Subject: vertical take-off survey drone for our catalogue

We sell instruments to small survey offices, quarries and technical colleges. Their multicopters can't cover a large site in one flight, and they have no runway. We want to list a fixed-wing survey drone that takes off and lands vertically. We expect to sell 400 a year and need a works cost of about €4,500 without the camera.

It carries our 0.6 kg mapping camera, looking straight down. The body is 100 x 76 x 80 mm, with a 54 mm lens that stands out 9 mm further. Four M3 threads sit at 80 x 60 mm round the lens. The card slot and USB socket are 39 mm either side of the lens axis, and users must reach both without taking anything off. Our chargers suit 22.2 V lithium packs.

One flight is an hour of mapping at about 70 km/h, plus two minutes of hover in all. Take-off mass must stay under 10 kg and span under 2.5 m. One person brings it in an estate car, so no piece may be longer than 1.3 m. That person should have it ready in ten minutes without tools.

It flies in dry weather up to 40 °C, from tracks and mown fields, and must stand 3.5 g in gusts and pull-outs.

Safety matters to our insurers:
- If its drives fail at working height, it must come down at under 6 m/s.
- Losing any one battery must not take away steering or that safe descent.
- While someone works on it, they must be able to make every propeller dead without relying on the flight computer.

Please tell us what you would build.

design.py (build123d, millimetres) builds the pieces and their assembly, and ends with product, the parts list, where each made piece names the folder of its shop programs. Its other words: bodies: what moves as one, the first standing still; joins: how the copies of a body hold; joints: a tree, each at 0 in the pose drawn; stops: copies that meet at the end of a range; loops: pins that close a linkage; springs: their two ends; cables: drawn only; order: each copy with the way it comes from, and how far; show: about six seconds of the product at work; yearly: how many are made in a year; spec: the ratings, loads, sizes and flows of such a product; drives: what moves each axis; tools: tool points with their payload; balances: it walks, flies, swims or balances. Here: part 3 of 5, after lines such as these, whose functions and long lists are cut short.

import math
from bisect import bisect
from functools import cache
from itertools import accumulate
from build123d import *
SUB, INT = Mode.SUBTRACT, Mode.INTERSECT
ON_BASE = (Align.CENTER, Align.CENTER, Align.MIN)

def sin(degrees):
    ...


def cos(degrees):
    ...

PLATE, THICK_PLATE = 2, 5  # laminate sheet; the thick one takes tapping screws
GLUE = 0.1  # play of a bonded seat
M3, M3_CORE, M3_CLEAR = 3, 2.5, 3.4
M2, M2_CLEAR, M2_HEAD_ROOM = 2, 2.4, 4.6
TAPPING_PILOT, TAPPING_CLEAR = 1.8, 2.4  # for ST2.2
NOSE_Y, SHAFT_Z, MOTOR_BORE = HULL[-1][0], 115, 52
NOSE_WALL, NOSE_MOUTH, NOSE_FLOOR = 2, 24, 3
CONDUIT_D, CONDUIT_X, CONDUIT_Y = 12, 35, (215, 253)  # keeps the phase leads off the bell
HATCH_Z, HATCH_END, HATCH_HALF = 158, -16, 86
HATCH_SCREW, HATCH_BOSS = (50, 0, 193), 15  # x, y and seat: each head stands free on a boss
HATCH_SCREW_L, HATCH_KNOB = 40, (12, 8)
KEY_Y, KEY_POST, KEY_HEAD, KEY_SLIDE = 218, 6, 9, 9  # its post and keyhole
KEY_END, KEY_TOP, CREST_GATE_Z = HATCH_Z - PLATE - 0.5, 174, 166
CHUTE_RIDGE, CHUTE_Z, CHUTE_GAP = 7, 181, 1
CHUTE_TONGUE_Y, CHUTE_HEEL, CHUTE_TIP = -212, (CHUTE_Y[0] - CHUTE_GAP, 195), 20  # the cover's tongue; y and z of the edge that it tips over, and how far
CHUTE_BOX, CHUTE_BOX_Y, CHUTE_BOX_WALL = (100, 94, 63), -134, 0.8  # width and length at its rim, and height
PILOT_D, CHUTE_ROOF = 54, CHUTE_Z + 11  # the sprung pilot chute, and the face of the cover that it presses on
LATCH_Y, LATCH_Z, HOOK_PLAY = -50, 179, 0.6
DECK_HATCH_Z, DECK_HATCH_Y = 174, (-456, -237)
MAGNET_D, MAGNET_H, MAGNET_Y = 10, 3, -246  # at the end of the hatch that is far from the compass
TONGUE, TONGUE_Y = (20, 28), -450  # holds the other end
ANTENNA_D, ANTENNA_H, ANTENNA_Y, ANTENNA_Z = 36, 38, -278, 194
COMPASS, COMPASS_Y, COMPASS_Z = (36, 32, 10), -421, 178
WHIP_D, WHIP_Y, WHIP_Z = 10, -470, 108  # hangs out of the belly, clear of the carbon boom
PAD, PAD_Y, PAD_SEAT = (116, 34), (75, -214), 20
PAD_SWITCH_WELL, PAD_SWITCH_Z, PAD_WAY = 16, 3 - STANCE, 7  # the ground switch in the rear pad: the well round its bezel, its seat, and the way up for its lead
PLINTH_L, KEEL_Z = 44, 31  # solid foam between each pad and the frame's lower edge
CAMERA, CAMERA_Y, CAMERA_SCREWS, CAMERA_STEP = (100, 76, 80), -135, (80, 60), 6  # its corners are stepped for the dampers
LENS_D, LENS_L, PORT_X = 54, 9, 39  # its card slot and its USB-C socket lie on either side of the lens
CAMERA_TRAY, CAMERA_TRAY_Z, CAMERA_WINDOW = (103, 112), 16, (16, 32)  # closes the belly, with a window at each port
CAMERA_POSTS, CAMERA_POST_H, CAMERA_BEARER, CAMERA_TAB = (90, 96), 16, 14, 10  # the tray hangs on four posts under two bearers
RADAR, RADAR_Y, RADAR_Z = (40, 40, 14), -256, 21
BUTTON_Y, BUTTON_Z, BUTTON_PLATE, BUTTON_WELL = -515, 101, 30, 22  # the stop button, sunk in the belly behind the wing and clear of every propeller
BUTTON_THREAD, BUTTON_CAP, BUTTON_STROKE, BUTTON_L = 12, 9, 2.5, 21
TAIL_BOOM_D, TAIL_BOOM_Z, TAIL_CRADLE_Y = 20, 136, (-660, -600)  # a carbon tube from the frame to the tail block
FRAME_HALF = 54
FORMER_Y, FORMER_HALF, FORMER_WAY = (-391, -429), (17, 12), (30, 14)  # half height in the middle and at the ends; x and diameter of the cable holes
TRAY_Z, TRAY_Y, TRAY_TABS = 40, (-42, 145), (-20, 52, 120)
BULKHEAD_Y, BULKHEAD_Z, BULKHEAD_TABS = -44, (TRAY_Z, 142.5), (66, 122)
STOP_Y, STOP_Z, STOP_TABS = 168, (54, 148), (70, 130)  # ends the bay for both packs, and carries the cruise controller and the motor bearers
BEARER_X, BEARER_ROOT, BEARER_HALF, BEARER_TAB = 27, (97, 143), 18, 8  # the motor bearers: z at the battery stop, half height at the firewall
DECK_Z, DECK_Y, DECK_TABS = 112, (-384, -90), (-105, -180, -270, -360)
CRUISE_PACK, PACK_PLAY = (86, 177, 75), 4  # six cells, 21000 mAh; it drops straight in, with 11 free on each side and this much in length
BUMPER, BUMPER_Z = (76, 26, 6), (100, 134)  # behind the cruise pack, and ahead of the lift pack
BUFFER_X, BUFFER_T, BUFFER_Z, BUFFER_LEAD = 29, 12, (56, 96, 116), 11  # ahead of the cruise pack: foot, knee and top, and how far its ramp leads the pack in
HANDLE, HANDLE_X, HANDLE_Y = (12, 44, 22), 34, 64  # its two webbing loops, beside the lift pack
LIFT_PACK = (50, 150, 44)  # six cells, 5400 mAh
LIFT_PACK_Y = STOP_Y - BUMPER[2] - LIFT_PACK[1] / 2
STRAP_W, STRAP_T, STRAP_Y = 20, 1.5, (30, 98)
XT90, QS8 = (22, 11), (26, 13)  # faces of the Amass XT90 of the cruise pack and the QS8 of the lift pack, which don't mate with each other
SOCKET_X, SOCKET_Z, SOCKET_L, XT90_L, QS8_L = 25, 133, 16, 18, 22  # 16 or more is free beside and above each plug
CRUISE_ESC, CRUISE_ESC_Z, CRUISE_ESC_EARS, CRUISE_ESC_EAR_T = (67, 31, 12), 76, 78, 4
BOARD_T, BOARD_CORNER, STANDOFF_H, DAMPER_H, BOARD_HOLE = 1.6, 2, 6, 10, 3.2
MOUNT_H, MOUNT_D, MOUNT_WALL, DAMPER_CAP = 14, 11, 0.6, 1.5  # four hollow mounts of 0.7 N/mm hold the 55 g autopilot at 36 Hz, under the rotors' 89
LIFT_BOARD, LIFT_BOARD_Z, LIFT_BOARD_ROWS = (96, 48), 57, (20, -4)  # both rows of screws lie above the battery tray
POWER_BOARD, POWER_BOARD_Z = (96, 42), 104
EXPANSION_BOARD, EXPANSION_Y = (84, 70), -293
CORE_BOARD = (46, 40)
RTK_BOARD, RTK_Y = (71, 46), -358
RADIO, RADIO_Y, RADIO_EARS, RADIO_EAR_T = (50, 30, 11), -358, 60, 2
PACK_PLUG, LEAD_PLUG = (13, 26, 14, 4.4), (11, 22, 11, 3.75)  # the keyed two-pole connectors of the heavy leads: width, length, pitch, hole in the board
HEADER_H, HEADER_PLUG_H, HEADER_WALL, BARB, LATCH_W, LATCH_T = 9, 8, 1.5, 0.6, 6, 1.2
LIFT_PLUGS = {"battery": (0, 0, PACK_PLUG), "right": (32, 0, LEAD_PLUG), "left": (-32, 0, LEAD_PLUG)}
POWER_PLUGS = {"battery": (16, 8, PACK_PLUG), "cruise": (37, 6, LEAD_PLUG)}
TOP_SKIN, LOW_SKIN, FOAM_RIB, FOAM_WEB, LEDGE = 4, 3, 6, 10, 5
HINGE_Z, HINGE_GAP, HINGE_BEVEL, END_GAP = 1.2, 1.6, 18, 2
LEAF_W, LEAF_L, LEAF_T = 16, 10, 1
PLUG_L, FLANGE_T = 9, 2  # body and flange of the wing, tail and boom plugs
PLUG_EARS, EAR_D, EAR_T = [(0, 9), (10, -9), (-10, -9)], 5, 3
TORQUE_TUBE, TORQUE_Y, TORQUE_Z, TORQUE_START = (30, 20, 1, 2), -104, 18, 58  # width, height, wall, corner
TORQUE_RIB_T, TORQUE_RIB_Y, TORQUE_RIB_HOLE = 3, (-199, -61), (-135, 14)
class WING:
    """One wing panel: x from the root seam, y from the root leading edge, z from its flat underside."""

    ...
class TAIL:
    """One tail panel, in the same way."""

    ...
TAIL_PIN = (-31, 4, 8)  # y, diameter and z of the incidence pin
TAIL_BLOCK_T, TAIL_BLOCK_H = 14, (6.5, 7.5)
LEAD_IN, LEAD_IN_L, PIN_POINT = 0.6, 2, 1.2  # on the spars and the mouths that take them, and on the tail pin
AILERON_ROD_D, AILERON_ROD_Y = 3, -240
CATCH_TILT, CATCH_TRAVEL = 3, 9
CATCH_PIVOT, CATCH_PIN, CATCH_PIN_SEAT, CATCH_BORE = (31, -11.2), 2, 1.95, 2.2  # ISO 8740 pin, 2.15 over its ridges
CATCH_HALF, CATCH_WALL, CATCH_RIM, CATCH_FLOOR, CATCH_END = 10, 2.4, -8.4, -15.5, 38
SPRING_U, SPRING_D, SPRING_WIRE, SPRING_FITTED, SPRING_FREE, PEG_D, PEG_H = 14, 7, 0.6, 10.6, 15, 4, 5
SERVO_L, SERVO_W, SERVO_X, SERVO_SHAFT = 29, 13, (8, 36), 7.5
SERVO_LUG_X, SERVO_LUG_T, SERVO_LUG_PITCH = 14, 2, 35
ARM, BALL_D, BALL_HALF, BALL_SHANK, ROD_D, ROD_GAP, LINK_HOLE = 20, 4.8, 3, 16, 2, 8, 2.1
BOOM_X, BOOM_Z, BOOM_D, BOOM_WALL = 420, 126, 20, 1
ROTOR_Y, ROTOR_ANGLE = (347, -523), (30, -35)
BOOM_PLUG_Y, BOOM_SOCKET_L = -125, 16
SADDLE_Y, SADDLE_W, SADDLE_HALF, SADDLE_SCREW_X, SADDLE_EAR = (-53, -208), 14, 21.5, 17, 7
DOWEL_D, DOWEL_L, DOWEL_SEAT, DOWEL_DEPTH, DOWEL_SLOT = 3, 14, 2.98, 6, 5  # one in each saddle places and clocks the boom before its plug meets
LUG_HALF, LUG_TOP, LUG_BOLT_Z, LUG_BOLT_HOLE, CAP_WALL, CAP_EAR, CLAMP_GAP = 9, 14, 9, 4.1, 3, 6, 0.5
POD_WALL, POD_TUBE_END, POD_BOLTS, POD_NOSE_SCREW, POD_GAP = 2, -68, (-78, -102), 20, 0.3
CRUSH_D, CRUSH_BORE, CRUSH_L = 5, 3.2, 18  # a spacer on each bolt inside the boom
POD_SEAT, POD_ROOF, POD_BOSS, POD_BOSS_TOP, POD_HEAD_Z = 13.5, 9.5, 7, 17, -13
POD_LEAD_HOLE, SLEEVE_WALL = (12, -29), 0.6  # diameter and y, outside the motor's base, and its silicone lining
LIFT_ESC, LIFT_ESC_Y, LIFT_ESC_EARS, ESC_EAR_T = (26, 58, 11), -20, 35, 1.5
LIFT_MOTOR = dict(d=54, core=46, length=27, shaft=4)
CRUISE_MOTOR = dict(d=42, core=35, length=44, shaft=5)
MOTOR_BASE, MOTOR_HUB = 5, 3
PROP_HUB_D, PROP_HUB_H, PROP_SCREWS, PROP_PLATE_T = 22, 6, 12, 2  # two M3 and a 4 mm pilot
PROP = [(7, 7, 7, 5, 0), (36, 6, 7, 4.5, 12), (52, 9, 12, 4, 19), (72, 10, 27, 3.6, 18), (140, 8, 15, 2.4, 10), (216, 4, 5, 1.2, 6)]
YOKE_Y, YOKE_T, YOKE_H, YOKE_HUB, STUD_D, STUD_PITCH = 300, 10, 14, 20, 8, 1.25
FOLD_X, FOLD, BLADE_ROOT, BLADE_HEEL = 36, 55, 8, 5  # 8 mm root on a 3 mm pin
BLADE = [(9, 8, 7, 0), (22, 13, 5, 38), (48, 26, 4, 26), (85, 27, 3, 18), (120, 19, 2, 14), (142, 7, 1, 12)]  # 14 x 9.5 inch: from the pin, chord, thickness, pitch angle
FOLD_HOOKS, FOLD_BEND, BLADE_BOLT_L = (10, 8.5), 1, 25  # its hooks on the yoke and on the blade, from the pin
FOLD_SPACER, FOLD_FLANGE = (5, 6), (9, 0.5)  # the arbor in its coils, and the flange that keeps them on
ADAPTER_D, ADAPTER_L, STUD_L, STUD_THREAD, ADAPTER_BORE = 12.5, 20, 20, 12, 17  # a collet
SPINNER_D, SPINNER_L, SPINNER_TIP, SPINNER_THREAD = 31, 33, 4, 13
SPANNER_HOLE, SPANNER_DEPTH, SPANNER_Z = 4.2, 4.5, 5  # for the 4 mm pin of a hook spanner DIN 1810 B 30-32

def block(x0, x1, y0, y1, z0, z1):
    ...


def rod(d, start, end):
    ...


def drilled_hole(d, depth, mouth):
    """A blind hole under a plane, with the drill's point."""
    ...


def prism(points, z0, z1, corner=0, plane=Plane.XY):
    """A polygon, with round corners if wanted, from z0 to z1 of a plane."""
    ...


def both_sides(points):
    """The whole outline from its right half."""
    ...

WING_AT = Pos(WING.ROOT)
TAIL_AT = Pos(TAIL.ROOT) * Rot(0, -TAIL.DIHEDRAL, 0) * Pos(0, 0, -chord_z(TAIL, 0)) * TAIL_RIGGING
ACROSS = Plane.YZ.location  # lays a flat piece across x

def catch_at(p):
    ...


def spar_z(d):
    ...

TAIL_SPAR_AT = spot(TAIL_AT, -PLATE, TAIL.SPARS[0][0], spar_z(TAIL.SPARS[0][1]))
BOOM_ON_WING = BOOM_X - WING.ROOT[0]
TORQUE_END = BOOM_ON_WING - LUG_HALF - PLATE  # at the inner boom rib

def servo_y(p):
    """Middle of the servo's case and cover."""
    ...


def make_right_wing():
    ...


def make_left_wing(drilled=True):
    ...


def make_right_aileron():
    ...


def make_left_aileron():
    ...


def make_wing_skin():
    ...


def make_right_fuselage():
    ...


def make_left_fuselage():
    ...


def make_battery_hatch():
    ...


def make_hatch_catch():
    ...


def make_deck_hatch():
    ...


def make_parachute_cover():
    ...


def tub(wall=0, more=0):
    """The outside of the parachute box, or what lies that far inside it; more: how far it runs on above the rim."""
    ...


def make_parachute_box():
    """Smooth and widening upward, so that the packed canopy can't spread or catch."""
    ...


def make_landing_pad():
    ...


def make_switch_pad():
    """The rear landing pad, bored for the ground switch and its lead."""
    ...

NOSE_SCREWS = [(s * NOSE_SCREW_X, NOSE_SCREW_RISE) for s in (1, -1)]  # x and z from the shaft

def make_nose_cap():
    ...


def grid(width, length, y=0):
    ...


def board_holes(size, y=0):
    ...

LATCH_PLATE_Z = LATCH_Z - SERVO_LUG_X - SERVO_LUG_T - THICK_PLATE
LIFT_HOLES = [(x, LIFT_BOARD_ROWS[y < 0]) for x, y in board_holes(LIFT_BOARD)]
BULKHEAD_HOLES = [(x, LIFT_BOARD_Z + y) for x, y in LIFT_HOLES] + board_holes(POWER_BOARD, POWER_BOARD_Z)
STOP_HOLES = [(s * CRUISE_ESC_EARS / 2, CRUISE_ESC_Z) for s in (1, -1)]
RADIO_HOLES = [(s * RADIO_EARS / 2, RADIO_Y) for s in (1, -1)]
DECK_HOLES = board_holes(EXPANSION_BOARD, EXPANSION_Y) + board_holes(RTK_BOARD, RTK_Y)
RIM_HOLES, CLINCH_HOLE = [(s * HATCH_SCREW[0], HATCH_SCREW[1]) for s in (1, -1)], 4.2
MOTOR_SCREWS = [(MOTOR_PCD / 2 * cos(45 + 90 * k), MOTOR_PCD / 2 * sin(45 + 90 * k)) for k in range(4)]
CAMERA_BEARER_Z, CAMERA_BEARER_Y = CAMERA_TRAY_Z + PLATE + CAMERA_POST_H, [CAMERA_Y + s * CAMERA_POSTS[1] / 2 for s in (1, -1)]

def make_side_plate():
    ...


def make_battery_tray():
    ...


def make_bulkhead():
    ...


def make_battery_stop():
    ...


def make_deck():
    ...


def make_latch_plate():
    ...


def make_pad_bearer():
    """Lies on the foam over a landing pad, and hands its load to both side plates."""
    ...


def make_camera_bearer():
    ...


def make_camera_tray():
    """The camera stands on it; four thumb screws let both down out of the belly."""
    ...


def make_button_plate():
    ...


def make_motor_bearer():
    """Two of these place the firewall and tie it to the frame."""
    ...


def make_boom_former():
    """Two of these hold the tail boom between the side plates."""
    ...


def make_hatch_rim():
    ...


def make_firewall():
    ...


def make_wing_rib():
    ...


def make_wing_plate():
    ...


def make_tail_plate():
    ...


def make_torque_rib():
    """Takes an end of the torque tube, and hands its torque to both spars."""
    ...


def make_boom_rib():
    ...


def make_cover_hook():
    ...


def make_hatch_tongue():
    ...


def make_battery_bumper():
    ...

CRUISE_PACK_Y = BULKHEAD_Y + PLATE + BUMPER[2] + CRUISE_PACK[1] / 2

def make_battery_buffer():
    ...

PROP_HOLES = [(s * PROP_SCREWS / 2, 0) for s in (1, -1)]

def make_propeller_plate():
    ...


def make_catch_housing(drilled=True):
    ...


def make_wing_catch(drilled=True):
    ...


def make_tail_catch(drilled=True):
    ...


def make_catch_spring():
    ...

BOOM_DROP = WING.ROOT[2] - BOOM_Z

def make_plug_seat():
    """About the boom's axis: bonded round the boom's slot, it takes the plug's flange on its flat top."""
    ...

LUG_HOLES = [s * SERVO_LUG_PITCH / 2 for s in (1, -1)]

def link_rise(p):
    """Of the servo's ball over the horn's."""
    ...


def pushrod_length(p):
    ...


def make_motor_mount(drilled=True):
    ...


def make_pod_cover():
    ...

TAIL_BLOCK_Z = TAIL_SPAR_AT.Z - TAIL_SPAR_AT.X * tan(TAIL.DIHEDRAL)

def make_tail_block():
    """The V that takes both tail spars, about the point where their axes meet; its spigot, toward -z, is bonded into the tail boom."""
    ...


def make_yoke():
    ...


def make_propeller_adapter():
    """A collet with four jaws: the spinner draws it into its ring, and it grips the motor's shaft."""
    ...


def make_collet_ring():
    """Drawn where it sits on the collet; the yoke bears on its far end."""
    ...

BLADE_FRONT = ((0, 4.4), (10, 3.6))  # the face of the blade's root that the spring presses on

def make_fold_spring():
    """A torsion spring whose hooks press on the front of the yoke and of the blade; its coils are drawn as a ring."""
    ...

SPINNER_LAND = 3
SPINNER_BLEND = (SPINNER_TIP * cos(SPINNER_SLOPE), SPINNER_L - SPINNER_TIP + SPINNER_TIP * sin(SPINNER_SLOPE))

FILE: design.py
def make_spinner():
    """The nut that clamps the yoke, with two holes for a hook spanner in its round base."""
    r = SPINNER_D / 2
    with BuildPart() as piece:
        with BuildSketch(Plane.XZ):
            with BuildLine():
                Polyline((0, SPINNER_L), (0, 0), (r, 0), (r, SPINNER_LAND))
                TangentArc((r, SPINNER_LAND), SPINNER_BLEND, tangent=(0, 1))
                TangentArc((0, SPINNER_L), SPINNER_BLEND, tangent=(1, 0))
            make_face()
        revolve(axis=Axis.Z)
        Cylinder(STUD_D / 2, SPINNER_THREAD, align=ON_BASE, mode=SUB)
        add([drilled_hole(SPANNER_HOLE, SPANNER_DEPTH, Plane((s * r, 0, SPANNER_Z), z_dir=(s, 0, 0))) for s in (1, -1)], mode=SUB)
    return piece.part


# ---------------------------------------------------------------- circuit boards
def poles(plugs, name):
    """The plus and the minus pole of a heavy connector."""
    x, y, (_, _, pitch, _) = plugs[name]
    return {"+": (x, y), "-": (x, y - pitch)}


def board(size, holes, plugs=()):
    with BuildPart() as piece:
        with BuildSketch():
            RectangleRounded(*size, BOARD_CORNER)
            with Locations(holes):
                Circle(BOARD_HOLE / 2, mode=SUB)
            for name, (_, _, kind) in dict(plugs).items():
                with Locations(*poles(plugs, name).values()):
                    Circle(kind[3] / 2, mode=SUB)
        extrude(amount=BOARD_T)
    return piece.part


def make_lift_board():
    return board(LIFT_BOARD, LIFT_HOLES, LIFT_PLUGS)


def make_power_board():
    return board(POWER_BOARD, board_holes(POWER_BOARD), POWER_PLUGS)


def make_expansion_board():
    return board(EXPANSION_BOARD, board_holes(EXPANSION_BOARD) + board_holes(CORE_BOARD))


def make_core_board():
    return board(CORE_BOARD, board_holes(CORE_BOARD))


# ---------------------------------------------------------------- bought units
def tube(d, wall, length):
    with BuildPart() as piece:
        Cylinder(d / 2, length, align=ON_BASE)
        if wall:
            Cylinder(d / 2 - wall, length, align=ON_BASE, mode=SUB)
    return piece.part


def turned(*outline):
    """A round part from the radius and height of its corners."""
    with BuildPart() as piece:
        with BuildSketch(Plane.XZ):
            Polygon(*outline, align=None)
        revolve(axis=Axis.Z)
    return piece.part


BOOM_ENDS = (ROTOR_Y[1] - POD_TUBE_END, ROTOR_Y[0] + POD_TUBE_END)


def make_boom():
    with BuildPart() as piece:
        add(rod(BOOM_D, (0, BOOM_ENDS[0], 0), (0, BOOM_ENDS[1], 0)))
        add(rod(BOOM_D - 2 * BOOM_WALL, (0, BOOM_ENDS[0], 0), (0, BOOM_ENDS[1], 0)), mode=SUB)
        with Locations([(0, y + s * bolt) for y, s in zip(ROTOR_Y, (1, -1)) for bolt in POD_BOLTS]):
            Cylinder(3.1 / 2, 2 * BOOM_D, mode=SUB)
            Cylinder((CRUSH_D + GLUE) / 2, BOOM_D, align=(Align.CENTER, Align.CENTER, Align.MAX), mode=SUB)
        with Locations((0, BOOM_PLUG_Y)):
            Box(WING.PLUG[1] + GLUE, WING.PLUG[0] + GLUE, BOOM_D, align=ON_BASE, mode=SUB)
        with BuildSketch():
            with Locations((0, SADDLE_Y[0])):
                Circle((DOWEL_D + GLUE) / 2)
            with Locations((0, SADDLE_Y[1])):
                SlotOverall(DOWEL_SLOT, DOWEL_D + GLUE, rotation=90)
        extrude(amount=BOOM_D, mode=SUB)
    return piece.part


def make_torque_tube():
    width, height, wall, corner = TORQUE_TUBE
    with BuildPart() as piece:
        with BuildSketch():
            RectangleRounded(width, height, corner)
            RectangleRounded(width - 2 * wall, height - 2 * wall, corner - wall, mode=SUB)
        extrude(amount=TORQUE_END - TORQUE_START)
    return piece.part


def stator(d, core, length, shaft, lead_tab=False):
    """An outrunner's vented base, bearing tube and wound twelve-tooth core."""
    with BuildPart() as piece:
        Cylinder(min(d, 44) / 2, MOTOR_BASE, align=ON_BASE)
        Cylinder(6, length - 3.2, align=ON_BASE)
        with BuildSketch(Plane.XY.offset(MOTOR_BASE + 3)):
            Circle(core / 2)
            with PolarLocations(core * 0.42, 12):
                SlotOverall(core * 0.3, 2.2, mode=SUB)
        extrude(amount=length - MOTOR_BASE - 8)
        if lead_tab:
            add(block(-d / 2 - 3.5, -d / 2 + 2, -5.5, 5.5, 0.5, MOTOR_BASE))
        with BuildSketch():
            with PolarLocations(15.5, 4):
                SlotOverall(13, 6, rotation=90)
        extrude(amount=MOTOR_BASE, mode=SUB)
        Cylinder(shaft / 2 + 0.03, length, align=ON_BASE, mode=SUB)
        with Locations(MOTOR_SCREWS):
            Cylinder(M3 / 2, MOTOR_BASE + 1, align=ON_BASE, mode=SUB)
    return piece.part


def bell(d, core, length, shaft):
    """An outrunner's vented bell with its magnets and shaft."""
    with BuildPart() as piece:
        with Locations((0, 0, MOTOR_BASE + 0.5)):
            Cylinder(d / 2, length - MOTOR_BASE - 0.5, align=ON_BASE)
        chamfer(piece.edges().sort_by(Axis.Z)[-1], 2)
        Cylinder(core / 2 + 0.4, length - 3, align=ON_BASE, mode=SUB)
        with PolarLocations(core * 0.37, 6, 30):
            Cylinder(core * 0.11, length, align=ON_BASE, mode=SUB)
        with Locations((0, 0, 0.5)):
            Cylinder(shaft / 2, length - 1, align=ON_BASE)
    return piece.part


PROP_Z = LIFT_MOTOR["length"] + MOTOR_HUB


def make_lift_rotor():
    with BuildPart() as piece:
        add(bell(**LIFT_MOTOR))
        add([rod(PROP_HUB_D - 2, (0, 0, PROP_Z - MOTOR_HUB), (0, 0, PROP_Z)), rod(LIFT_MOTOR["shaft"], (0, 0, PROP_Z), (0, 0, PROP_Z + 4))])
        add([rod(M3, (x, y, PROP_Z - 5.5), (x, y, PROP_Z)) for x, y in PROP_HOLES], mode=SUB)
    return piece.part


ADAPTER_Y = YOKE_Y - YOKE_T / 2 - ADAPTER_L


def make_cruise_rotor():
    d, end = CRUISE_MOTOR["shaft"], NOSE_Y - ADAPTER_Y - ADAPTER_BORE + 1
    with BuildPart() as piece:
        add(bell(**CRUISE_MOTOR))
        add(rod(d - 0.01, (0, 0, end), (0, 0, 1)))
    return piece.part

def oval(x, y, chord, thick, angle):
    """A blade's section across x, its chord along y and turned by the pitch angle."""
    at = lambda u, v: Vector(x, y + u * cos(angle) - v * sin(angle), u * sin(angle) + v * cos(angle))
    sides = [[at(way * chord / 2 * cos(30 * k), way * thick / 2 * sin(30 * k)) for k in range(7)] for way in (1, -1)]
    return Wire([Edge.make_spline(points, parameters=list(range(7))) for points in sides])


def propeller(turn, wide):
    """turn: 1 anticlockwise from above; wide: the side of the blade that bellies out."""
    blade = Solid.make_loft([oval(r, wide * (b - a) / 2, (a + b) / cos(pitch), t, turn * pitch) for r, a, b, t, pitch in PROP], ruled=True)
    with BuildPart() as piece:
        Cylinder(PROP_HUB_D / 2, PROP_HUB_H)
        with PolarLocations(0, 2):
            add(blade)
        Cylinder(LIFT_MOTOR["shaft"] / 2 + 0.02, PROP_HUB_H, mode=SUB)
        with Locations(PROP_HOLES):
            Cylinder(3.1 / 2, PROP_HUB_H, mode=SUB)
    return piece.part


def make_folding_blade():
    """Drawn open, about its pin; the two corners of its heel are the stops. It pulls when it turns clockwise as seen from behind."""
    folded = lambda x, y: (x * cos(FOLD) - y * sin(FOLD), x * sin(FOLD) + y * cos(FOLD))
    h = BLADE_HEEL
    with BuildPart() as piece:
        with BuildSketch():
            Polygon(*BLADE_FRONT[::-1], (-h, 4), (0.4 - h, 0), folded(0.4 - h, 0), folded(-h, -4), (10, -3.6), align=None)
            Circle(3.05 / 2, mode=SUB)
        extrude(amount=BLADE_ROOT / 2, both=True)
        add(Solid.make_loft([oval(r, 0, chord - 0.4, t, 90 + pitch) for r, chord, t, pitch in BLADE], ruled=True))
    return piece.part


def eared_box(size, pitch, ear_z, ear_t):
    """A controller or radio in its case, on z = 0, with an ear at each end of x."""
    with BuildPart() as piece:
        with BuildSketch():
            RectangleRounded(size[0], size[1], 2)
        extrude(amount=size[2])
        with BuildSketch(Plane.XY.offset(ear_z)):
            SlotCenterToCenter(pitch, 7)
            with Locations([(s * pitch / 2, 0) for s in (1, -1)]):
                Circle(BOARD_HOLE / 2, mode=SUB)
        extrude(amount=ear_t)
    return piece.part


def cased(size, corner, edge=0):
    with BuildPart() as piece:
        with BuildSketch():
            RectangleRounded(size[0], size[1], corner)
        extrude(amount=size[2])
        if edge:
            fillet(piece.edges().group_by(Axis.Z)[-1], edge)
    return piece.part


def make_servo_case():
    with BuildPart() as piece:
        with BuildSketch(Plane.YZ.offset(SERVO_X[0])):
            with Locations((-SERVO_SHAFT, 0)):
                RectangleRounded(SERVO_L, SERVO_W, 1)
        extrude(amount=SERVO_X[1] - SERVO_X[0])
        with BuildSketch(Plane.YZ.offset(SERVO_LUG_X)):
            with Locations((-SERVO_SHAFT, 0)):
                RectangleRounded(SERVO_LUG_PITCH + 5.5, SERVO_W, 1)
            with Locations([(y - SERVO_SHAFT, 0) for y in LUG_HOLES]):
                Circle(TAPPING_CLEAR / 2, mode=SUB)
        extrude(amount=SERVO_LUG_T)
        add(rod(5.06, (SERVO_X[0], 0, 0), (SERVO_LUG_X, 0, 0)), mode=SUB)
    return piece.part


def make_servo_arm():
    with BuildPart() as piece:
        with BuildSketch(Plane.YZ.offset(BALL_HALF)):
            Circle(4)
            with Locations((0, -ARM / 2)):
                SlotCenterToCenter(ARM, 6, rotation=90)
            with Locations((0, -ARM)):
                Circle(LINK_HOLE / 2, mode=SUB)
        extrude(amount=PLATE)
        add(rod(5, (BALL_HALF + PLATE, 0, 0), (SERVO_LUG_X - 0.1, 0, 0)))
    return piece.part


def make_link_eye():
    with BuildPart() as piece:
        add([rod(7.6, (-1.6, 0, 0), (1.6, 0, 0)), rod(4, (0, 3, 0), (0, BALL_SHANK, 0))])
        Sphere(BALL_D / 2 + 0.03, mode=SUB)
        add(rod(ROD_D, (0, ROD_GAP - 1.5, 0), (0, BALL_SHANK, 0)), mode=SUB)
    return piece.part


def make_link_ball():
    with BuildPart() as piece:
        Sphere(BALL_D / 2, rotation=(0, 90, 0))
        add(rod(3.4, (-BALL_HALF, 0, 0), (BALL_HALF, 0, 0)))
        add(rod(LINK_HOLE, (-BALL_HALF, 0, 0), (BALL_HALF, 0, 0)), mode=SUB)
    return piece.part


def hinge_half(fixed):
    """A pinned nylon hinge about x: the fixed leaf has the outer knuckles and the pin."""
    way, w, d = 1 if fixed else -1, LEAF_W / 2, 2 * HINGE_GAP - 0.4
    with BuildPart() as piece:
        add(block(-w, w, *sorted((way * HINGE_GAP, way * (HINGE_GAP + LEAF_L))), -LEAF_T, 0))
        for x0, x1 in [(-w, -w / 2 - 0.1), (w / 2 + 0.1, w)] if fixed else [(-w / 2, w / 2)]:
            add([rod(d, (x0, 0, 0), (x1, 0, 0)), block(x0, x1, *sorted((0, way * HINGE_GAP)), -LEAF_T, 0)])
        add(rod(1.2 if fixed else 1.26, (-w, 0, 0), (w, 0, 0)), mode=Mode.ADD if fixed else SUB)
    return piece.part


def connector(size, socket, depth=10, play=0.2, flange=0, hand=1, ears=()):
    """A keyed plug or its socket; they meet at x = 0 and the plug comes from +x. flange: how far behind its face; hand: the side of the key."""
    w, h = size[0] / 2, size[1] / 2
    wall, key = min(1.5, h / 2), 0.6 * h
    gap, way = (play, -1) if socket else (0, 1)
    a, b = w - wall + gap, h - wall + gap
    with BuildPart() as nose:
        with BuildSketch(Plane.YZ):
            Polygon(*[(y, hand * z) for y, z in ((-a, -b), (a, -b), (a, b - key), (a - key, b), (-a, b))][::hand], align=None)
        extrude(amount=-6.3 if socket else -6)
        if not socket:
            chamfer(nose.edges().group_by(Axis.X)[0], 0.16 * h)
    with BuildPart() as piece:
        if socket:
            add(block(-depth, 0, -w, w, -h, h))
        else:
            add([block(0, depth, -w, w, -h, h), nose.part])
        if flange:
            add(block(*sorted(way * x for x in (flange, flange + FLANGE_T)), -w - 4, w + 4, -h - 2.5, h + 2.5))
        for y, z in ears:
            with BuildSketch(Plane.YZ.offset(way * PLATE)):
                with Locations((y, way * z / 2)):
                    SlotCenterToCenter(abs(z), EAR_D, rotation=90)
                with Locations((y, way * z)):
                    Circle(M2 / 2, mode=SUB)
            extrude(amount=way * EAR_T)
        if socket:
            add(nose.part, mode=SUB)
    return piece.part


def header_key(kind, play=0):
    """The nose of a heavy plug from above; two of its corners are cut, so that it enters one way round only."""
    w, l, cut = kind[0] / 2 - HEADER_WALL + play, kind[1] / 2 - HEADER_WALL + play, 2.5
    return [(-w, -l), (w, -l), (w, l - cut), (w - cut, l), (cut - w, l), (-w, l - cut)]


BARB_Z = 6  # the underside of the barb, over the board


def header(kind):
    """A heavy lead's socket, on the board's top face, with a barb on its side for the plug's latch."""
    width, length, pitch, hole = kind
    with BuildPart() as piece:
        Box(width, length, HEADER_H, align=ON_BASE)
        add(prism(header_key(kind, 0.15), 1, HEADER_H), mode=SUB)
        add(prism([(width / 2, BARB_Z), (width / 2 + BARB, BARB_Z), (width / 2, BARB_Z + 2.5)], -LATCH_W / 2, LATCH_W / 2, plane=Plane.XZ))
        add([rod(hole - GLUE, (0, s * pitch / 2, -BOARD_T - 1), (0, s * pitch / 2, 0)) for s in (1, -1)])
    return piece.part


def header_plug(kind):
    """Drawn where it sits on its socket; a thumb on the top of its latch frees the hook."""
    side, top = kind[0] / 2, HEADER_H + HEADER_PLUG_H
    back, hook = side + BARB + 0.2, BARB_Z - 0.05
    with BuildPart() as piece:
        add(prism(header_key(kind), 1.5, HEADER_H))
        chamfer(piece.edges().group_by(Axis.Z)[0], LEAD_IN)
        with Locations((0, 0, HEADER_H)):
            Box(*kind[:2], HEADER_PLUG_H, align=ON_BASE)
        with BuildSketch(Plane.XZ):
            Polygon((back, hook - 2), (back + LATCH_T, hook - 2), (back + LATCH_T, top + 4), (back, top + 4), (back, top), (side, top), (side, top - LATCH_T),
                    (back, top - LATCH_T), (back, hook), (side + GLUE, hook), align=None)
        extrude(amount=LATCH_W / 2, both=True)
    return piece.part


def make_stop_switch():
    """Its bezel lies on z = 0, with its body and the four lugs of its two poles behind."""
    r, bore = BUTTON_THREAD / 2, BUTTON_CAP / 2 + 0.05
    with BuildPart() as piece:
        add(turned((0, -17), (r - 1, -17), (r - 1, -12), (r, -12), (r, 0), (r + 1.5, 0), (r + 1.5, 1), (r + 0.5, 2), (bore, 2), (bore, -5), (0, -5)))
        add([block(x - 0.9, x + 0.9, y - 0.25, y + 0.25, -BUTTON_L, -17) for x in (2, -2) for y in (2.5, -2.5)])
    return piece.part


def make_stop_button():  # drawn pressed
    with BuildPart() as piece:
        with Locations((0, 0, -5)):
            Cylinder(BUTTON_CAP / 2, 8, align=ON_BASE)
        fillet(piece.edges().sort_by(Axis.Z)[-1], 1)
    return piece.part


def make_camera():
    """It stands on z = 0, where its dampers go in."""
    under = -CAMERA_STEP
    with BuildPart() as piece:
        with BuildSketch(Plane.XY.offset(under)):
            RectangleRounded(CAMERA[0], CAMERA[1], 9)
        extrude(amount=CAMERA[2])
        with Locations([(x + math.copysign(3, x), y + math.copysign(3, y), under) for x, y in grid(*CAMERA_SCREWS)]):
            Box(22, 22, CAMERA_STEP, align=ON_BASE, mode=SUB)
        with Locations((0, 0, under - LENS_L)):
            Cylinder(LENS_D / 2, LENS_L, align=ON_BASE)
            Cone(23, 18, 4, align=ON_BASE, mode=SUB)
        with BuildSketch(Plane.XY.offset(under)):
            with Locations((PORT_X, 0)):
                Rectangle(2.4, 24.4)  # SD card
            with Locations((-PORT_X, 0)):
                SlotOverall(8.4, 2.6, rotation=90)  # USB-C
        extrude(amount=7, mode=SUB)
        add([rod(M3, (x, y, 0), (x, y, 6)) for x, y in grid(*CAMERA_SCREWS)], mode=SUB)
    return piece.part


def make_rtk_receiver():
    with BuildPart() as piece:
        add(board(RTK_BOARD, board_holes(RTK_BOARD)))
        with Locations((0, 0, BOARD_T)):
            Box(RTK_BOARD[0] - 20, RTK_BOARD[1] - 8, 4, align=ON_BASE)
    return piece.part


def make_satellite_antenna():
    with BuildPart() as piece:
        Cylinder(ANTENNA_D / 2 + 1, 5, align=ON_BASE)
        Cone(ANTENNA_D / 2 - 1, ANTENNA_D / 2 - 4, ANTENNA_H, align=ON_BASE)
        fillet(piece.edges().sort_by(Axis.Z)[-1], 6)
        add(rod(9, (0, 0, -10), (0, 0, 0)))  # SMA socket
    return piece.part


def make_link_antenna():
    with BuildPart() as piece:
        add([rod(WHIP_D, (0, 0, 0), (0, 0, 24)), rod(7, (0, 0, 24), (0, 0, 72))])
        fillet(piece.edges().sort_by(Axis.Z)[-1], 3)
    return piece.part


def make_parachute():  # packed in its bag, under the compressed pilot chute
    with BuildPart() as piece:
        add(tub(CHUTE_BOX_WALL + 0.02, 3))
        fillet(piece.edges().group_by(Axis.Z)[-1], 3)
        add(rod(PILOT_D, (0, 0, CHUTE_BOX[2]), (0, 0, CHUTE_ROOF - DECK_Z - PLATE)))
    return piece.part


PACK_Z = TRAY_Z + PLATE
LIFT_PACK_Z = PACK_Z + CRUISE_PACK[2]


def make_cruise_battery():
    width, span, height = HANDLE
    with BuildPart() as piece:
        add(cased(CRUISE_PACK, 6, 2))
        with BuildSketch(*(Plane.YZ.offset(s * HANDLE_X) for s in (1, -1))):
            with Locations((HANDLE_Y - CRUISE_PACK_Y, CRUISE_PACK[2])):
                RectangleRounded(span, 2 * height, 16)
                RectangleRounded(span - 2 * STRAP_T, 2 * (height - STRAP_T), 16 - STRAP_T, mode=SUB)
        extrude(amount=width / 2, both=True)
    return piece.part


def make_strap():
    loop = both_sides([(CRUISE_PACK[0] / 2, TRAY_Z), (CRUISE_PACK[0] / 2, LIFT_PACK_Z), (LIFT_PACK[0] / 2, LIFT_PACK_Z + LIFT_PACK[2])])
    with BuildPart() as piece:
        with BuildSketch(Plane.XZ):
            Polygon(*loop, align=None)
            offset(amount=STRAP_T)
            Polygon(*loop, align=None, mode=SUB)
        extrude(amount=STRAP_W / 2, both=True)
    return piece.part


# ---------------------------------------------------------------- standard parts
def screw(d, length, head_d, head_h, key=0, dome=0, collar=0):
    with BuildPart() as piece:
        with Locations((0, 0, collar)):
            Cylinder(head_d / 2, head_h, align=ON_BASE)
        fillet(piece.edges().sort_by(Axis.Z)[-1], dome or d / 10)
        add(rod(d, (0, 0, -length), (0, 0, 0)))
        if collar:
            Cylinder(d, collar, align=ON_BASE)
        if key:
            with BuildSketch(Plane.XY.offset(head_h)):
                RegularPolygon(key / 2, 6, major_radius=False)
            extrude(amount=-0.55 * head_h, mode=SUB)
    return piece.part


@cache
def cap_screw(d, length):  # ISO 4762
    head, key = {2: (3.8, 1.5), 3: (5.5, 2.5), 4: (7, 3)}[d]
    return screw(d, length, head, d, key)


@cache
def button_screw(length):  # ISO 7380 M3
    return screw(M3, length, 5.7, 1.65, 2, 1.3)


@cache
def tapping_screw(d, length):
    head, height = {2.2: (4.2, 1.83), 2.9: (5.5, 2.41)}[d]
    with BuildPart() as piece:
        add(screw(d, length - 0.8 * d, head, height, dome=0.4 * height))
        with Locations((0, 0, -length)):
            Cone(d / 10, d / 2, 0.8 * d, align=ON_BASE)
        with Locations((0, 0, height)):
            Box(d, d / 4, height, mode=SUB)
            Box(d / 4, d, height, mode=SUB)
    return piece.part


@cache
def nut(d, flats, height, insert=0):
    with BuildPart() as piece:
        with BuildSketch():
            RegularPolygon(flats / 2, 6, major_radius=False)
        extrude(amount=height)
        if insert:
            Cylinder(0.47 * flats, height + insert, align=ON_BASE)
        Cylinder(d / 2, height + insert, align=ON_BASE, mode=SUB)
    return piece.part


STUD, SOCKET_DEPTH = 4, 5


def spacer(height, caps=None, rubber=None):
    """M3 male-female: a hexagon standoff, or a rubber between two hexagon caps of these heights."""
    with BuildPart() as piece:
        for z0, z1 in [(0, caps[0]), (height - caps[1], height)] if rubber else [(0, height)]:
            with BuildSketch(Plane.XY.offset(z0)):
                RegularPolygon(4 if rubber else 2.5, 6, major_radius=False)
            extrude(amount=z1 - z0)
        if rubber:
            add(rubber)
        add(rod(M3, (0, 0, -STUD), (0, 0, 0)))
        add(rod(M3, (0, 0, height - SOCKET_DEPTH), (0, 0, height)), mode=SUB)
    return piece.part


def make_damper():
    return spacer(DAMPER_H, (DAMPER_CAP, DAMPER_CAP), rod(7.8, (0, 0, DAMPER_CAP), (0, 0, DAMPER_H - DAMPER_CAP)))


def make_autopilot_mount():
    """A hollow ball, vented through its thread."""
    low, high = DAMPER_CAP, MOUNT_H - SOCKET_DEPTH + 1
    with BuildPart() as ball:
        with BuildSketch(Plane.XZ):
            for inward, mode in ((0, Mode.ADD), (MOUNT_WALL, SUB)):
                with BuildLine():
                    ThreePointArc((3.6 - 1.5 * inward, low), (MOUNT_D / 2 - inward, (low + high) / 2), (3.6 - 1.5 * inward, high))
                    Polyline((3.6 - 1.5 * inward, high), (0, high), (0, low), (3.6 - 1.5 * inward, low))
                make_face(mode=mode)
        revolve(axis=Axis.Z)
    return spacer(MOUNT_H, (low, MOUNT_H - high), ball.part)


def make_dowel():  # ISO 2338
    r = DOWEL_D / 2
    return turned((0, 0), (r - 0.3, 0), (r, 0.3), (r, DOWEL_L - 0.3), (r - 0.3, DOWEL_L), (0, DOWEL_L))


def make_plug_screw():  # ISO 7045 M2
    with BuildPart() as piece:
        add(screw(M2, PLATE + EAR_T, 4, 1.6, dome=0.8))
        with Locations((0, 0, 1.6)):
            Box(M2, M2 / 4, 1.6, mode=SUB)
            Box(M2 / 4, M2, 1.6, mode=SUB)
    return piece.part


def make_spring_spacer():
    (d, length), (flange_d, flange_t), bore = FOLD_SPACER, FOLD_FLANGE, CRUSH_BORE / 2
    return turned((bore, 0), (d / 2, 0), (d / 2, length - flange_t), (flange_d / 2, length - flange_t), (flange_d / 2, length), (bore, length))


def make_clinch_nut():
    with BuildPart() as piece:
        add([rod(6.3, (0, 0, 0), (0, 0, 1.5)), rod(CLINCH_HOLE, (0, 0, -0.9), (0, 0, 0))])
        Cylinder(M3 / 2, 4, mode=SUB)
    return piece.part


# ---------------------------------------------------------------- places
SIDES = (1, -1)
PANEL_AT = {WING: WING_AT, TAIL: TAIL_AT}
PANELS = [(p, side) for p in (WING, TAIL) for side in SIDES]
PANEL_NAMES = ["right aileron", "left aileron", "right ruddervator", "left ruddervator"]
FLIP, FORWARD, AFT, OUTWARD, INWARD = Rot(180, 0, 0), Rot(-90, 0, 0), Rot(90, 0, 0), Rot(0, 90, 0), Rot(0, -90, 0)  # where a piece's z points


def sided(place, side, symmetry="x"):
    """The same place on the left, for a piece that is symmetric across its own x, y or z."""
    if side > 0:
        return place
    plane, flip = Plane(place), lambda v: Vector(-v.X, v.Y, v.Z)
    return Plane(flip(plane.origin), flip(plane.x_dir) * (-1 if symmetry == "x" else 1), flip(plane.z_dir) * (-1 if symmetry == "z" else 1)).location


def pair(p, piece, *places, symmetry="x"):
    """Copies on the right panel, then on the left."""
    return [sided(PANEL_AT[p] * place, side, symmetry) * piece for side in SIDES for place in places]


def four(piece, places, symmetry="x"):
    """Copies on both wing panels, then on both tail panels."""
    return [copy for p in (WING, TAIL) for copy in pair(p, piece, *places(p), symmetry=symmetry)]


def servo_at(p):
    return Pos(p.LINK_X, p.HINGE_Y + p.LINK, LOW_SKIN + SERVO_W / 2)


def cover_at(p):
    return Pos(p.LINK_X, servo_y(p), LOW_SKIN)


def hinge_at(p, x):
    return Pos(x, p.HINGE_Y, HINGE_Z)


def balls_at(p):
    """On the servo arm, and on the horn."""
    return [servo_at(p) * Pos(0, 0, -ARM), hinge_at(p, p.LINK_X) * Pos(0, 0, -p.HORN)]


def rod_slope(p):
    return math.degrees(math.atan2(link_rise(p), p.LINK))


def eyes_at(p):
    return [place * Rot(rod_slope(p) + turn, 0, 0) for place, turn in zip(balls_at(p), (180, 0))]


def pushrod_at(p):
    middle = (balls_at(p)[0].position + balls_at(p)[1].position) / 2
    return Pos(middle) * Rot(rod_slope(p) - 90, 0, 0) * Pos(0, 0, -pushrod_length(p) / 2)


def spar_at(p, k):
    y, d, _, inboard = p.SPARS[k]
    return Pos(-inboard, y, spar_z(d)) * OUTWARD


def spar(p, k):
    """Its plug-in end is ground down, with a tapered nose."""
    _, d, reach, inboard = p.SPARS[k]
    bore, ground, r, end = d / 2 - 1, (d - p.SPAR_PLAY[k]) / 2, d / 2, reach + inboard
    return turned((bore, 0), (ground - LEAD_IN, 0), (ground, LEAD_IN_L), (ground, inboard), (r, inboard + 1), (r, end), (bore, end))


def cross_tube(k):
    y, d, _, _ = WING.SPARS[k]
    r, half = d / 2, WING.ROOT[0]
    mouth = [(r, half - LEAD_IN_L), (r + LEAD_IN, half), (r + 1, half)]
    return Pos(0, y, WING.ROOT[2] + spar_z(d)) * OUTWARD * turned(*mouth, *((x, -z) for x, z in mouth[::-1]))


def make_tail_pin():
    r = TAIL_PIN[1] / 2
    return turned((0, 0), (r - PIN_POINT, 0), (r, 2 * PIN_POINT), (r, 30), (0, 30))


def plug_at(p):
    return Pos(0, p.PLUG_Y, p.PLUG_Z)


def on_plate(z):
    return Pos(0, 0, z + PLATE / 2)


def upright(y, thick=PLATE):
    """A plate across y, from y forward."""
    return Pos(0, y + thick / 2, 0) * AFT


CATCH_OUT = Pos(CATCH_PIVOT[0], 0, CATCH_PIVOT[1]) * Rot(0, CATCH_TRAVEL, 0) * Pos(-CATCH_PIVOT[0], 0, -CATCH_PIVOT[1])
BOOM_PLUG_AT = Pos(BOOM_ON_WING, BOOM_PLUG_Y, 0) * OUTWARD
SADDLES = [Pos(BOOM_ON_WING, y, -BOOM_DROP) for y in SADDLE_Y]
# front right, front left, rear right, rear left
PODS = [Pos(side * BOOM_X, y, BOOM_Z) * Rot(0, 0, turn) for y, turn in zip(ROTOR_Y, (0, 180)) for side in SIDES]
ROTORS = [Pos(side * BOOM_X, y, BOOM_Z + POD_SEAT) * Rot(0, 0, -side * angle) for y, angle in zip(ROTOR_Y, ROTOR_ANGLE) for side in SIDES]
CRUSH_Z = -math.sqrt(BOOM_D ** 2 - CRUSH_D ** 2) / 2  # on the cover; it stops the boom's wall as the shells close
ROTOR_NAMES = ["front right rotor", "front left rotor", "rear right rotor", "rear left rotor"]
# 1 is anticlockwise from above. A yaw demand loads one diagonal pair, which twists each wing and tilts its boom; with these senses the tilted thrust adds to the rotors' own torque
ROTOR_TURNS = (1, -1, -1, 1)
PROP_AT = Pos(0, 0, PROP_Z + PROP_HUB_H / 2)
CRUISE_AT = Pos(0, NOSE_Y, SHAFT_Z) * AFT
FOLDS = [Pos(0, YOKE_Y, SHAFT_Z) * Rot(0, turn, 0) * Pos(FOLD_X, 0, 0) for turn in (0, 180)]
LATCH_AT = Plane((0, LATCH_Y, LATCH_Z), x_dir=(0, 0, -1), z_dir=(0, 1, 0)).location
BUTTON_AT = Pos(0, BUTTON_Y, BUTTON_Z) * FLIP
GROUND_AT = Pos(0, PAD_Y[1], PAD_SWITCH_Z) * FLIP  # its pressed button is flush with the foot of the pad
CHUTE_AT = Pos(0, CHUTE_BOX_Y, DECK_Z + PLATE)
CRUISE_SOCKET_AT, LIFT_SOCKET_AT = (Pos(s * SOCKET_X, BULKHEAD_Y + PLATE, SOCKET_Z) * Rot(0, 0, 90) for s in SIDES)
LIFT_BOARD_AT = Pos(0, BULKHEAD_Y - STANDOFF_H, LIFT_BOARD_Z) * AFT
POWER_BOARD_AT = Pos(0, BULKHEAD_Y - STANDOFF_H, POWER_BOARD_Z) * AFT
EXPANSION_AT = Pos(0, EXPANSION_Y, DECK_Z + PLATE + MOUNT_H)
CORE_AT = EXPANSION_AT * Pos(0, 0, BOARD_T + STANDOFF_H)
RTK_AT = Pos(0, RTK_Y, DECK_Z + PLATE + STANDOFF_H)
STOOD_OFF = [(CORE_AT, CORE_BOARD), (RTK_AT, RTK_BOARD)]
# on the underside of both boards at the bulkhead: their studs pass through the boards, and their screws come from the battery bay
BULKHEAD_STUDS = [Pos(x, BULKHEAD_Y - STANDOFF_H, z) * FORWARD for x, z in BULKHEAD_HOLES]
# the places of each kind of heavy connector
HEADERS = {kind: [place * Pos(x, y - kind[2] / 2, BOARD_T) for place, plugs in ((LIFT_BOARD_AT, LIFT_PLUGS), (POWER_BOARD_AT, POWER_PLUGS))
                  for x, y, its in plugs.values() if its == kind] for kind in (PACK_PLUG, LEAD_PLUG)}
CAMERA_AT = Pos(0, CAMERA_Y, CAMERA_TRAY_Z + PLATE + DAMPER_H)
CAMERA_HANGERS = [Pos(x, y, CAMERA_BEARER_Z) * FLIP for x, y in grid(*CAMERA_POSTS, CAMERA_Y)]
TAIL_BOOM_L = round(FORMER_Y[0] + THICK_PLATE - TAIL_SPAR_AT.Y - TAIL_BLOCK_T / 2) + 1


def stud_places(place, size, z):
    return [place * Pos(x, y, z) for x, y in board_holes(size)]


BOARD_SCREWS = [*(at * Pos(0, 0, STANDOFF_H + PLATE) for at in BULKHEAD_STUDS),
                *(at for place, size in [*STOOD_OFF, (EXPANSION_AT, EXPANSION_BOARD)] for at in stud_places(place, size, BOARD_T))]
# under the core board, on the boards at the bulkhead, under the deck, on the camera bearers
STUD_NUTS = [*(at * FLIP for at in stud_places(EXPANSION_AT, CORE_BOARD, 0)), *(at * FLIP * Pos(0, 0, BOARD_T) for at in BULKHEAD_STUDS),
             *(Pos(x, y, DECK_Z) * FLIP for x, y in DECK_HOLES), *(at * FLIP * Pos(0, 0, PLATE) for at in CAMERA_HANGERS)]


if __name__ == "__main__":
    leaf, swing, standoff, camera_post = hinge_half(True), hinge_half(False), spacer(STANDOFF_H), spacer(CAMERA_POST_H)
    st22, m3x6, m3x8, m3x10 = tapping_screw(2.2, 9.5), button_screw(6), button_screw(8), button_screw(10)
    side_plate, magnet, clinch_nut, strap = make_side_plate(), tube(MAGNET_D, 0, MAGNET_H), make_clinch_nut(), make_strap()
    pad, hatch_screw, blade, boom, servo_case, servo_arm = make_landing_pad(), screw(M3, HATCH_SCREW_L, *HATCH_KNOB, dome=1.5), make_folding_blade(), make_boom(), make_servo_case(), make_servo_arm()
    mount, pod_cover, lift_stator, lift_rotor, prop_plate = make_motor_mount(), make_pod_cover(), stator(**LIFT_MOTOR), make_lift_rotor(), make_propeller_plate()
    bumper, m3_nut, thin_nut = make_battery_bumper(), nut(3, 5.5, 2.4), nut(3, 5.5, 1.5)
    lead_sleeve, crush_tube = tube(POD_LEAD_HOLE[0] - GLUE, SLEEVE_WALL, POD_SEAT - POD_ROOF), tube(CRUSH_D, (CRUSH_D - CRUSH_BORE) / 2, CRUSH_L)
    lift_esc = eared_box(LIFT_ESC, LIFT_ESC_EARS, LIFT_ESC[2] - 3 - ESC_EAR_T, ESC_EAR_T)
    bearer, former, fold_spring, fold_spacer = make_pad_bearer(), make_boom_former(), make_fold_spring(), make_spring_spacer()
    motor_bearer, camera_bearer, buffer, tongue = make_motor_bearer(), make_camera_bearer(), make_battery_buffer(), make_hatch_tongue()
    damper, soft_mount, tray_screw, plug_seat = make_damper(), make_autopilot_mount(), screw(M3, 6, HATCH_KNOB[0], 5, dome=1), make_plug_seat()
    (pack_header, lead_header), (pack_plug, lead_plug) = ([half(kind) for kind in HEADERS] for half in (header, header_plug))
    assembly = Compound(children=[
        Location() * make_right_fuselage(),  # Right fuselage-1
        Location() * make_left_fuselage(),  # Left fuselage-1
        Pos(0, PAD_Y[0], 0) * pad,  # Landing pad-1
        Pos(0, PAD_Y[1], 0) * make_switch_pad(),  # Switch pad-1
        GROUND_AT * make_stop_switch(),  # Ground switch-1
        GROUND_AT * make_stop_button(),  # Ground button-1
        *[Pos(s * (FRAME_HALF + PLATE / 2), 0, 0) * ACROSS * side_plate for s in SIDES],  # Side plate
        on_plate(TRAY_Z) * make_battery_tray(),  # Battery tray-1
        upright(BULKHEAD_Y) * make_bulkhead(),  # Bulkhead-1
        upright(STOP_Y) * make_battery_stop(),  # Battery stop-1
        on_plate(DECK_Z) * make_deck(),  # Deck-1
        Pos(0, 0, LATCH_PLATE_Z + THICK_PLATE / 2) * make_latch_plate(),  # Latch plate-1
        *[Pos(0, y, KEEL_Z + THICK_PLATE / 2) * bearer for y in PAD_Y],  # Pad bearer
        *[Pos(0, 0, TAIL_BOOM_Z) * upright(y, THICK_PLATE) * former for y in FORMER_Y],  # Boom former
        *[Pos(0, y) * on_plate(CAMERA_BEARER_Z) * camera_bearer for y in CAMERA_BEARER_Y],  # Camera bearer
        *[Pos(s * BEARER_X, 0, 0) * ACROSS * motor_bearer for s in SIDES],  # Motor bearer
        cross_tube(0),  # Main cross tube-1
        cross_tube(1),  # Rear cross tube-1
        Pos(0, TAIL_SPAR_AT.Y + TAIL_BLOCK_T / 2, TAIL_BOOM_Z) * FORWARD * tube(TAIL_BOOM_D, 1, TAIL_BOOM_L),  # Tail boom-1
        Pos(0, TAIL_SPAR_AT.Y, TAIL_BLOCK_Z) * AFT * make_tail_block(),  # Tail block-1
        # hatches
        on_plate(HATCH_Z - PLATE) * make_hatch_rim(),  # Hatch rim-1
        *[Pos(x, y, HATCH_Z - PLATE) * FLIP * clinch_nut for x, y in RIM_HOLES],  # Rim nut
        Location() * make_battery_hatch(),  # Battery hatch-1
        Location() * make_hatch_catch(),  # Hatch catch-1
        Pos(0, KEY_Y, KEY_END - 0.8) * tube(KEY_HEAD, (KEY_HEAD - 4.3) / 2, 0.8),  # Catch washer-1
        Pos(0, KEY_Y, KEY_END - 0.8) * FLIP * tapping_screw(2.9, 9.5),  # Catch screw-1
        *[Pos(x, y, HATCH_SCREW[2]) * hatch_screw for x, y in RIM_HOLES],  # Hatch screw
        Location() * make_deck_hatch(),  # Deck hatch-1
        Pos(0, TONGUE_Y) * on_plate(DECK_HATCH_Z - PLATE) * tongue,  # Hatch tongue-1
        Pos(0, CHUTE_TONGUE_Y) * on_plate(CHUTE_Z - PLATE) * tongue,  # Hatch tongue-2
        *[Pos(0, MAGNET_Y, z) * magnet for z in (DECK_HATCH_Z - MAGNET_H, DECK_HATCH_Z)],  # Magnet
        Pos(0, ANTENNA_Y, ANTENNA_Z) * make_satellite_antenna(),  # Satellite antenna-1
        Pos(0, COMPASS_Y, COMPASS_Z) * cased(COMPASS, 3, 1.5),  # Compass-1
        Location() * make_parachute_cover(),  # Parachute cover-1
        ACROSS * make_cover_hook(),  # Cover hook-1
        CHUTE_AT * make_parachute_box(),  # Parachute box-1
        CHUTE_AT * make_parachute(),  # Parachute-1
        # supply
        Pos(0, BULKHEAD_Y + PLATE + BUMPER[2] / 2, BUMPER_Z[0]) * AFT * bumper,  # Battery bumper-1
        Pos(0, STOP_Y - BUMPER[2] / 2, BUMPER_Z[1]) * AFT * bumper,  # Battery bumper-2
        *[Pos(s * BUFFER_X, 0, 0) * ACROSS * buffer for s in SIDES],  # Battery buffer
        Pos(0, CRUISE_PACK_Y, PACK_Z) * make_cruise_battery(),  # Cruise battery-1
        Pos(0, LIFT_PACK_Y, LIFT_PACK_Z) * cased(LIFT_PACK, 4),  # Lift battery-1
        *[Pos(0, y, 0) * strap for y in STRAP_Y],  # Strap
        CRUISE_SOCKET_AT * connector(XT90, True, SOCKET_L, -0.015, PLATE),  # Battery socket-1
        CRUISE_SOCKET_AT * connector(XT90, False, XT90_L),  # Battery plug-1
        LIFT_SOCKET_AT * connector(QS8, True, SOCKET_L, -0.015, PLATE),  # Lift socket-1
        LIFT_SOCKET_AT * connector(QS8, False, QS8_L),  # Lift plug-1

        Pos(0, STOP_Y + PLATE, CRUISE_ESC_Z) * FORWARD * eared_box(CRUISE_ESC, CRUISE_ESC_EARS, 0, CRUISE_ESC_EAR_T),  # Cruise controller-1
        *[Pos(x, STOP_Y, z) * AFT * m3x10 for x, z in STOP_HOLES],  # Cruise controller screw
        *[Pos(x, STOP_Y + PLATE + CRUISE_ESC_EAR_T, z) * FORWARD * m3_nut for x, z in STOP_HOLES],  # Cruise controller nut
        # boards and sensors
        LIFT_BOARD_AT * make_lift_board(),  # Lift board-1
        POWER_BOARD_AT * make_power_board(),  # Power board-1
        EXPANSION_AT * make_expansion_board(),  # Expansion board-1
        CORE_AT * make_core_board(),  # Core board-1
        RTK_AT * make_rtk_receiver(),  # RTK receiver-1
        *[at * pack_header for at in HEADERS[PACK_PLUG]],  # Pack header
        *[at * pack_plug for at in HEADERS[PACK_PLUG]],  # Pack plug
        *[at * lead_header for at in HEADERS[LEAD_PLUG]],  # Lead header
        *[at * lead_plug for at in HEADERS[LEAD_PLUG]],  # Lead plug
        *[at * standoff for at in BULKHEAD_STUDS + [at for place, size in STOOD_OFF for at in stud_places(place, size, -STANDOFF_H)]],  # Standoff
        *[at * m3x6 for at in BOARD_SCREWS],  # Board screw
        *[at * thin_nut for at in STUD_NUTS],  # Standoff nut
        *[at * soft_mount for at in stud_places(EXPANSION_AT, EXPANSION_BOARD, -MOUNT_H)],  # Autopilot mount
        *[at * camera_post for at in CAMERA_HANGERS],  # Camera post
        Pos(0, CAMERA_Y) * on_plate(CAMERA_TRAY_Z) * make_camera_tray(),  # Camera tray-1
        *[at * Pos(0, 0, CAMERA_POST_H + PLATE) * tray_screw for at in CAMERA_HANGERS],  # Tray screw
        *[CAMERA_AT * Pos(x, y) * FLIP * damper for x, y in grid(*CAMERA_SCREWS)],  # Damper
        CAMERA_AT * make_camera(),  # Camera-1
        *[Pos(x, y, CAMERA_TRAY_Z) * FLIP * m3x6 for x, y in grid(*CAMERA_SCREWS, CAMERA_Y)],  # Camera screw
        Pos(0, RADIO_Y, DECK_Z) * FLIP * eared_box(RADIO, RADIO_EARS, 0, RADIO_EAR_T),  # Data link-1
        *[Pos(x, y, DECK_Z - RADIO_EAR_T) * FLIP * m3x6 for x, y in RADIO_HOLES],  # Data link screw
        *[Pos(x, y, DECK_Z + PLATE) * clinch_nut for x, y in RADIO_HOLES],  # Data link nut
        Pos(0, WHIP_Y, WHIP_Z) * FLIP * make_link_antenna(),  # Link antenna-1
        Pos(0, RADAR_Y, RADAR_Z) * cased(RADAR, 2),  # Radar-1
        Pos(0, BUTTON_Y) * on_plate(BUTTON_Z) * make_button_plate(),  # Button plate-1
        BUTTON_AT * make_stop_switch(),  # Stop switch-1
        BUTTON_AT * make_stop_button(),  # Stop button-1
        Pos(0, BUTTON_Y, BUTTON_Z + PLATE) * nut(BUTTON_THREAD, 14, 2.5),  # Stop nut-1
        # cruise drive
        Pos(0, 0, SHAFT_Z) * upright(NOSE_Y, THICK_PLATE) * make_firewall(),  # Firewall-1
        CRUISE_AT * stator(**CRUISE_MOTOR, lead_tab=True),  # Cruise stator-1
        CRUISE_AT * make_cruise_rotor(),  # Cruise rotor-1
        *[CRUISE_AT * Pos(x, y, -THICK_PLATE) * FLIP * m3x10 for x, y in MOTOR_SCREWS],  # Cruise motor screw
        Pos(0, ADAPTER_Y, SHAFT_Z) * FORWARD * make_propeller_adapter(),  # Propeller adapter-1
        Pos(0, ADAPTER_Y, SHAFT_Z) * FORWARD * make_collet_ring(),  # Collet ring-1
        Pos(-CONDUIT_X, CONDUIT_Y[0], SHAFT_Z) * FORWARD * tube(CONDUIT_D, 1, CONDUIT_Y[1] - CONDUIT_Y[0]),  # Conduit-1
        Location() * make_nose_cap(),  # Nose cap-1
        *[Pos(x, NOSE_Y + THICK_PLATE + NOSE_FLOOR, SHAFT_Z + z) * FORWARD * st22 for x, z in NOSE_SCREWS],  # Nose screw
        Pos(0, YOKE_Y, SHAFT_Z) * FORWARD * make_yoke(),  # Yoke-1
        *[place * Rot(0, 0, -FOLD) * blade for place in FOLDS],  # Folding blade
        *[place * fold_spring for place in FOLDS],  # Fold spring
        *[place * Pos(0, 0, YOKE_H / 2) * fold_spacer for place in FOLDS],  # Spring spacer
        *[place * Pos(0, 0, YOKE_H / 2 + FOLD_SPACER[1]) * cap_screw(3, BLADE_BOLT_L) for place in FOLDS],  # Blade bolt
        *[place * Pos(0, 0, -YOKE_H / 2) * FLIP * nut(3, 5.5, 2.4, 1.6) for place in FOLDS],  # Blade nut
        Pos(0, YOKE_Y + YOKE_T / 2, SHAFT_Z) * FORWARD * make_spinner(),  # Spinner-1
        # roots and catches
        *pair(WING, make_wing_plate(), Pos(-PLATE / 2, 0, 0) * ACROSS, symmetry="z"),  # Wing plate
        *pair(TAIL, make_tail_plate(), Pos(-PLATE / 2, 0, 0) * ACROSS, symmetry="z"),  # Tail plate
        *four(make_catch_housing(), lambda p: [catch_at(p)], "y"),  # Catch housing
        *pair(WING, make_wing_catch(), catch_at(WING) * CATCH_OUT, symmetry="y"),  # Wing catch
        *pair(TAIL, make_tail_catch(), catch_at(TAIL) * CATCH_OUT, symmetry="y"),  # Tail catch
        *four(make_catch_spring(), lambda p: [catch_at(p) * Pos(SPRING_U, 0, CATCH_FLOOR)]),  # Catch spring
        *four(tube(CATCH_PIN, 0, 2 * CATCH_HALF), lambda p: [catch_at(p) * Pos(CATCH_PIVOT[0], -CATCH_HALF, CATCH_PIVOT[1]) * FORWARD]),  # Catch pin
        *pair(WING, connector(WING.PLUG, True, ears=PLUG_EARS), plug_at(WING), symmetry="y"),  # Wing socket
        *pair(WING, connector(WING.PLUG, False, PLUG_L, ears=PLUG_EARS), plug_at(WING), symmetry="y"),  # Wing plug
        *pair(WING, make_plug_screw(), *(plug_at(WING) * Pos(0, y, s * z) * head for s, head in ((-1, OUTWARD), (1, INWARD)) for y, z in PLUG_EARS)),  # Plug screw
        *pair(TAIL, connector(TAIL.PLUG, True), plug_at(TAIL), symmetry="y"),  # Tail socket
        *pair(TAIL, connector(TAIL.PLUG, False, PLUG_L), plug_at(TAIL), symmetry="y"),  # Tail plug
        # wings
        WING_AT * make_right_wing(),  # Right wing-1
        sided(WING_AT, -1) * make_left_wing(),  # Left wing-1
        *pair(WING, make_wing_skin(), Pos(0, 0, LOW_SKIN / 2), symmetry="z"),  # Wing skin
        *pair(WING, make_wing_rib(), Pos(PLATE / 2, 0, 0) * ACROSS, symmetry="z"),  # Wing rib
        *pair(WING, spar(WING, 0), spar_at(WING, 0)),  # Main spar
        *pair(WING, spar(WING, 1), spar_at(WING, 1)),  # Rear spar
        *pair(WING, make_boom_rib(), *(Pos(BOOM_ON_WING + s * (LUG_HALF + PLATE / 2), 0, 0) * ACROSS for s in (-1, 1)), symmetry="z"),  # Boom rib
        *pair(WING, make_torque_rib(), *(Pos(x, 0, 0) * ACROSS for x in (TORQUE_START + TORQUE_RIB_T / 2, TORQUE_END - TORQUE_RIB_T / 2)), symmetry="z"),  # Torque rib
        *pair(WING, make_torque_tube(), Pos(TORQUE_START, TORQUE_Y, TORQUE_Z) * ACROSS),  # Torque tube
        WING_AT * make_right_aileron(),  # Right aileron-1
        sided(WING_AT, -1) * make_left_aileron(),  # Left aileron-1
        *pair(WING, tube(AILERON_ROD_D, 0, WING.FLAP[1] - WING.FLAP[0] - 20), Pos(WING.FLAP[0] + 10, AILERON_ROD_Y, AILERON_ROD_D / 2 + 0.5) * OUTWARD),  # Aileron rod
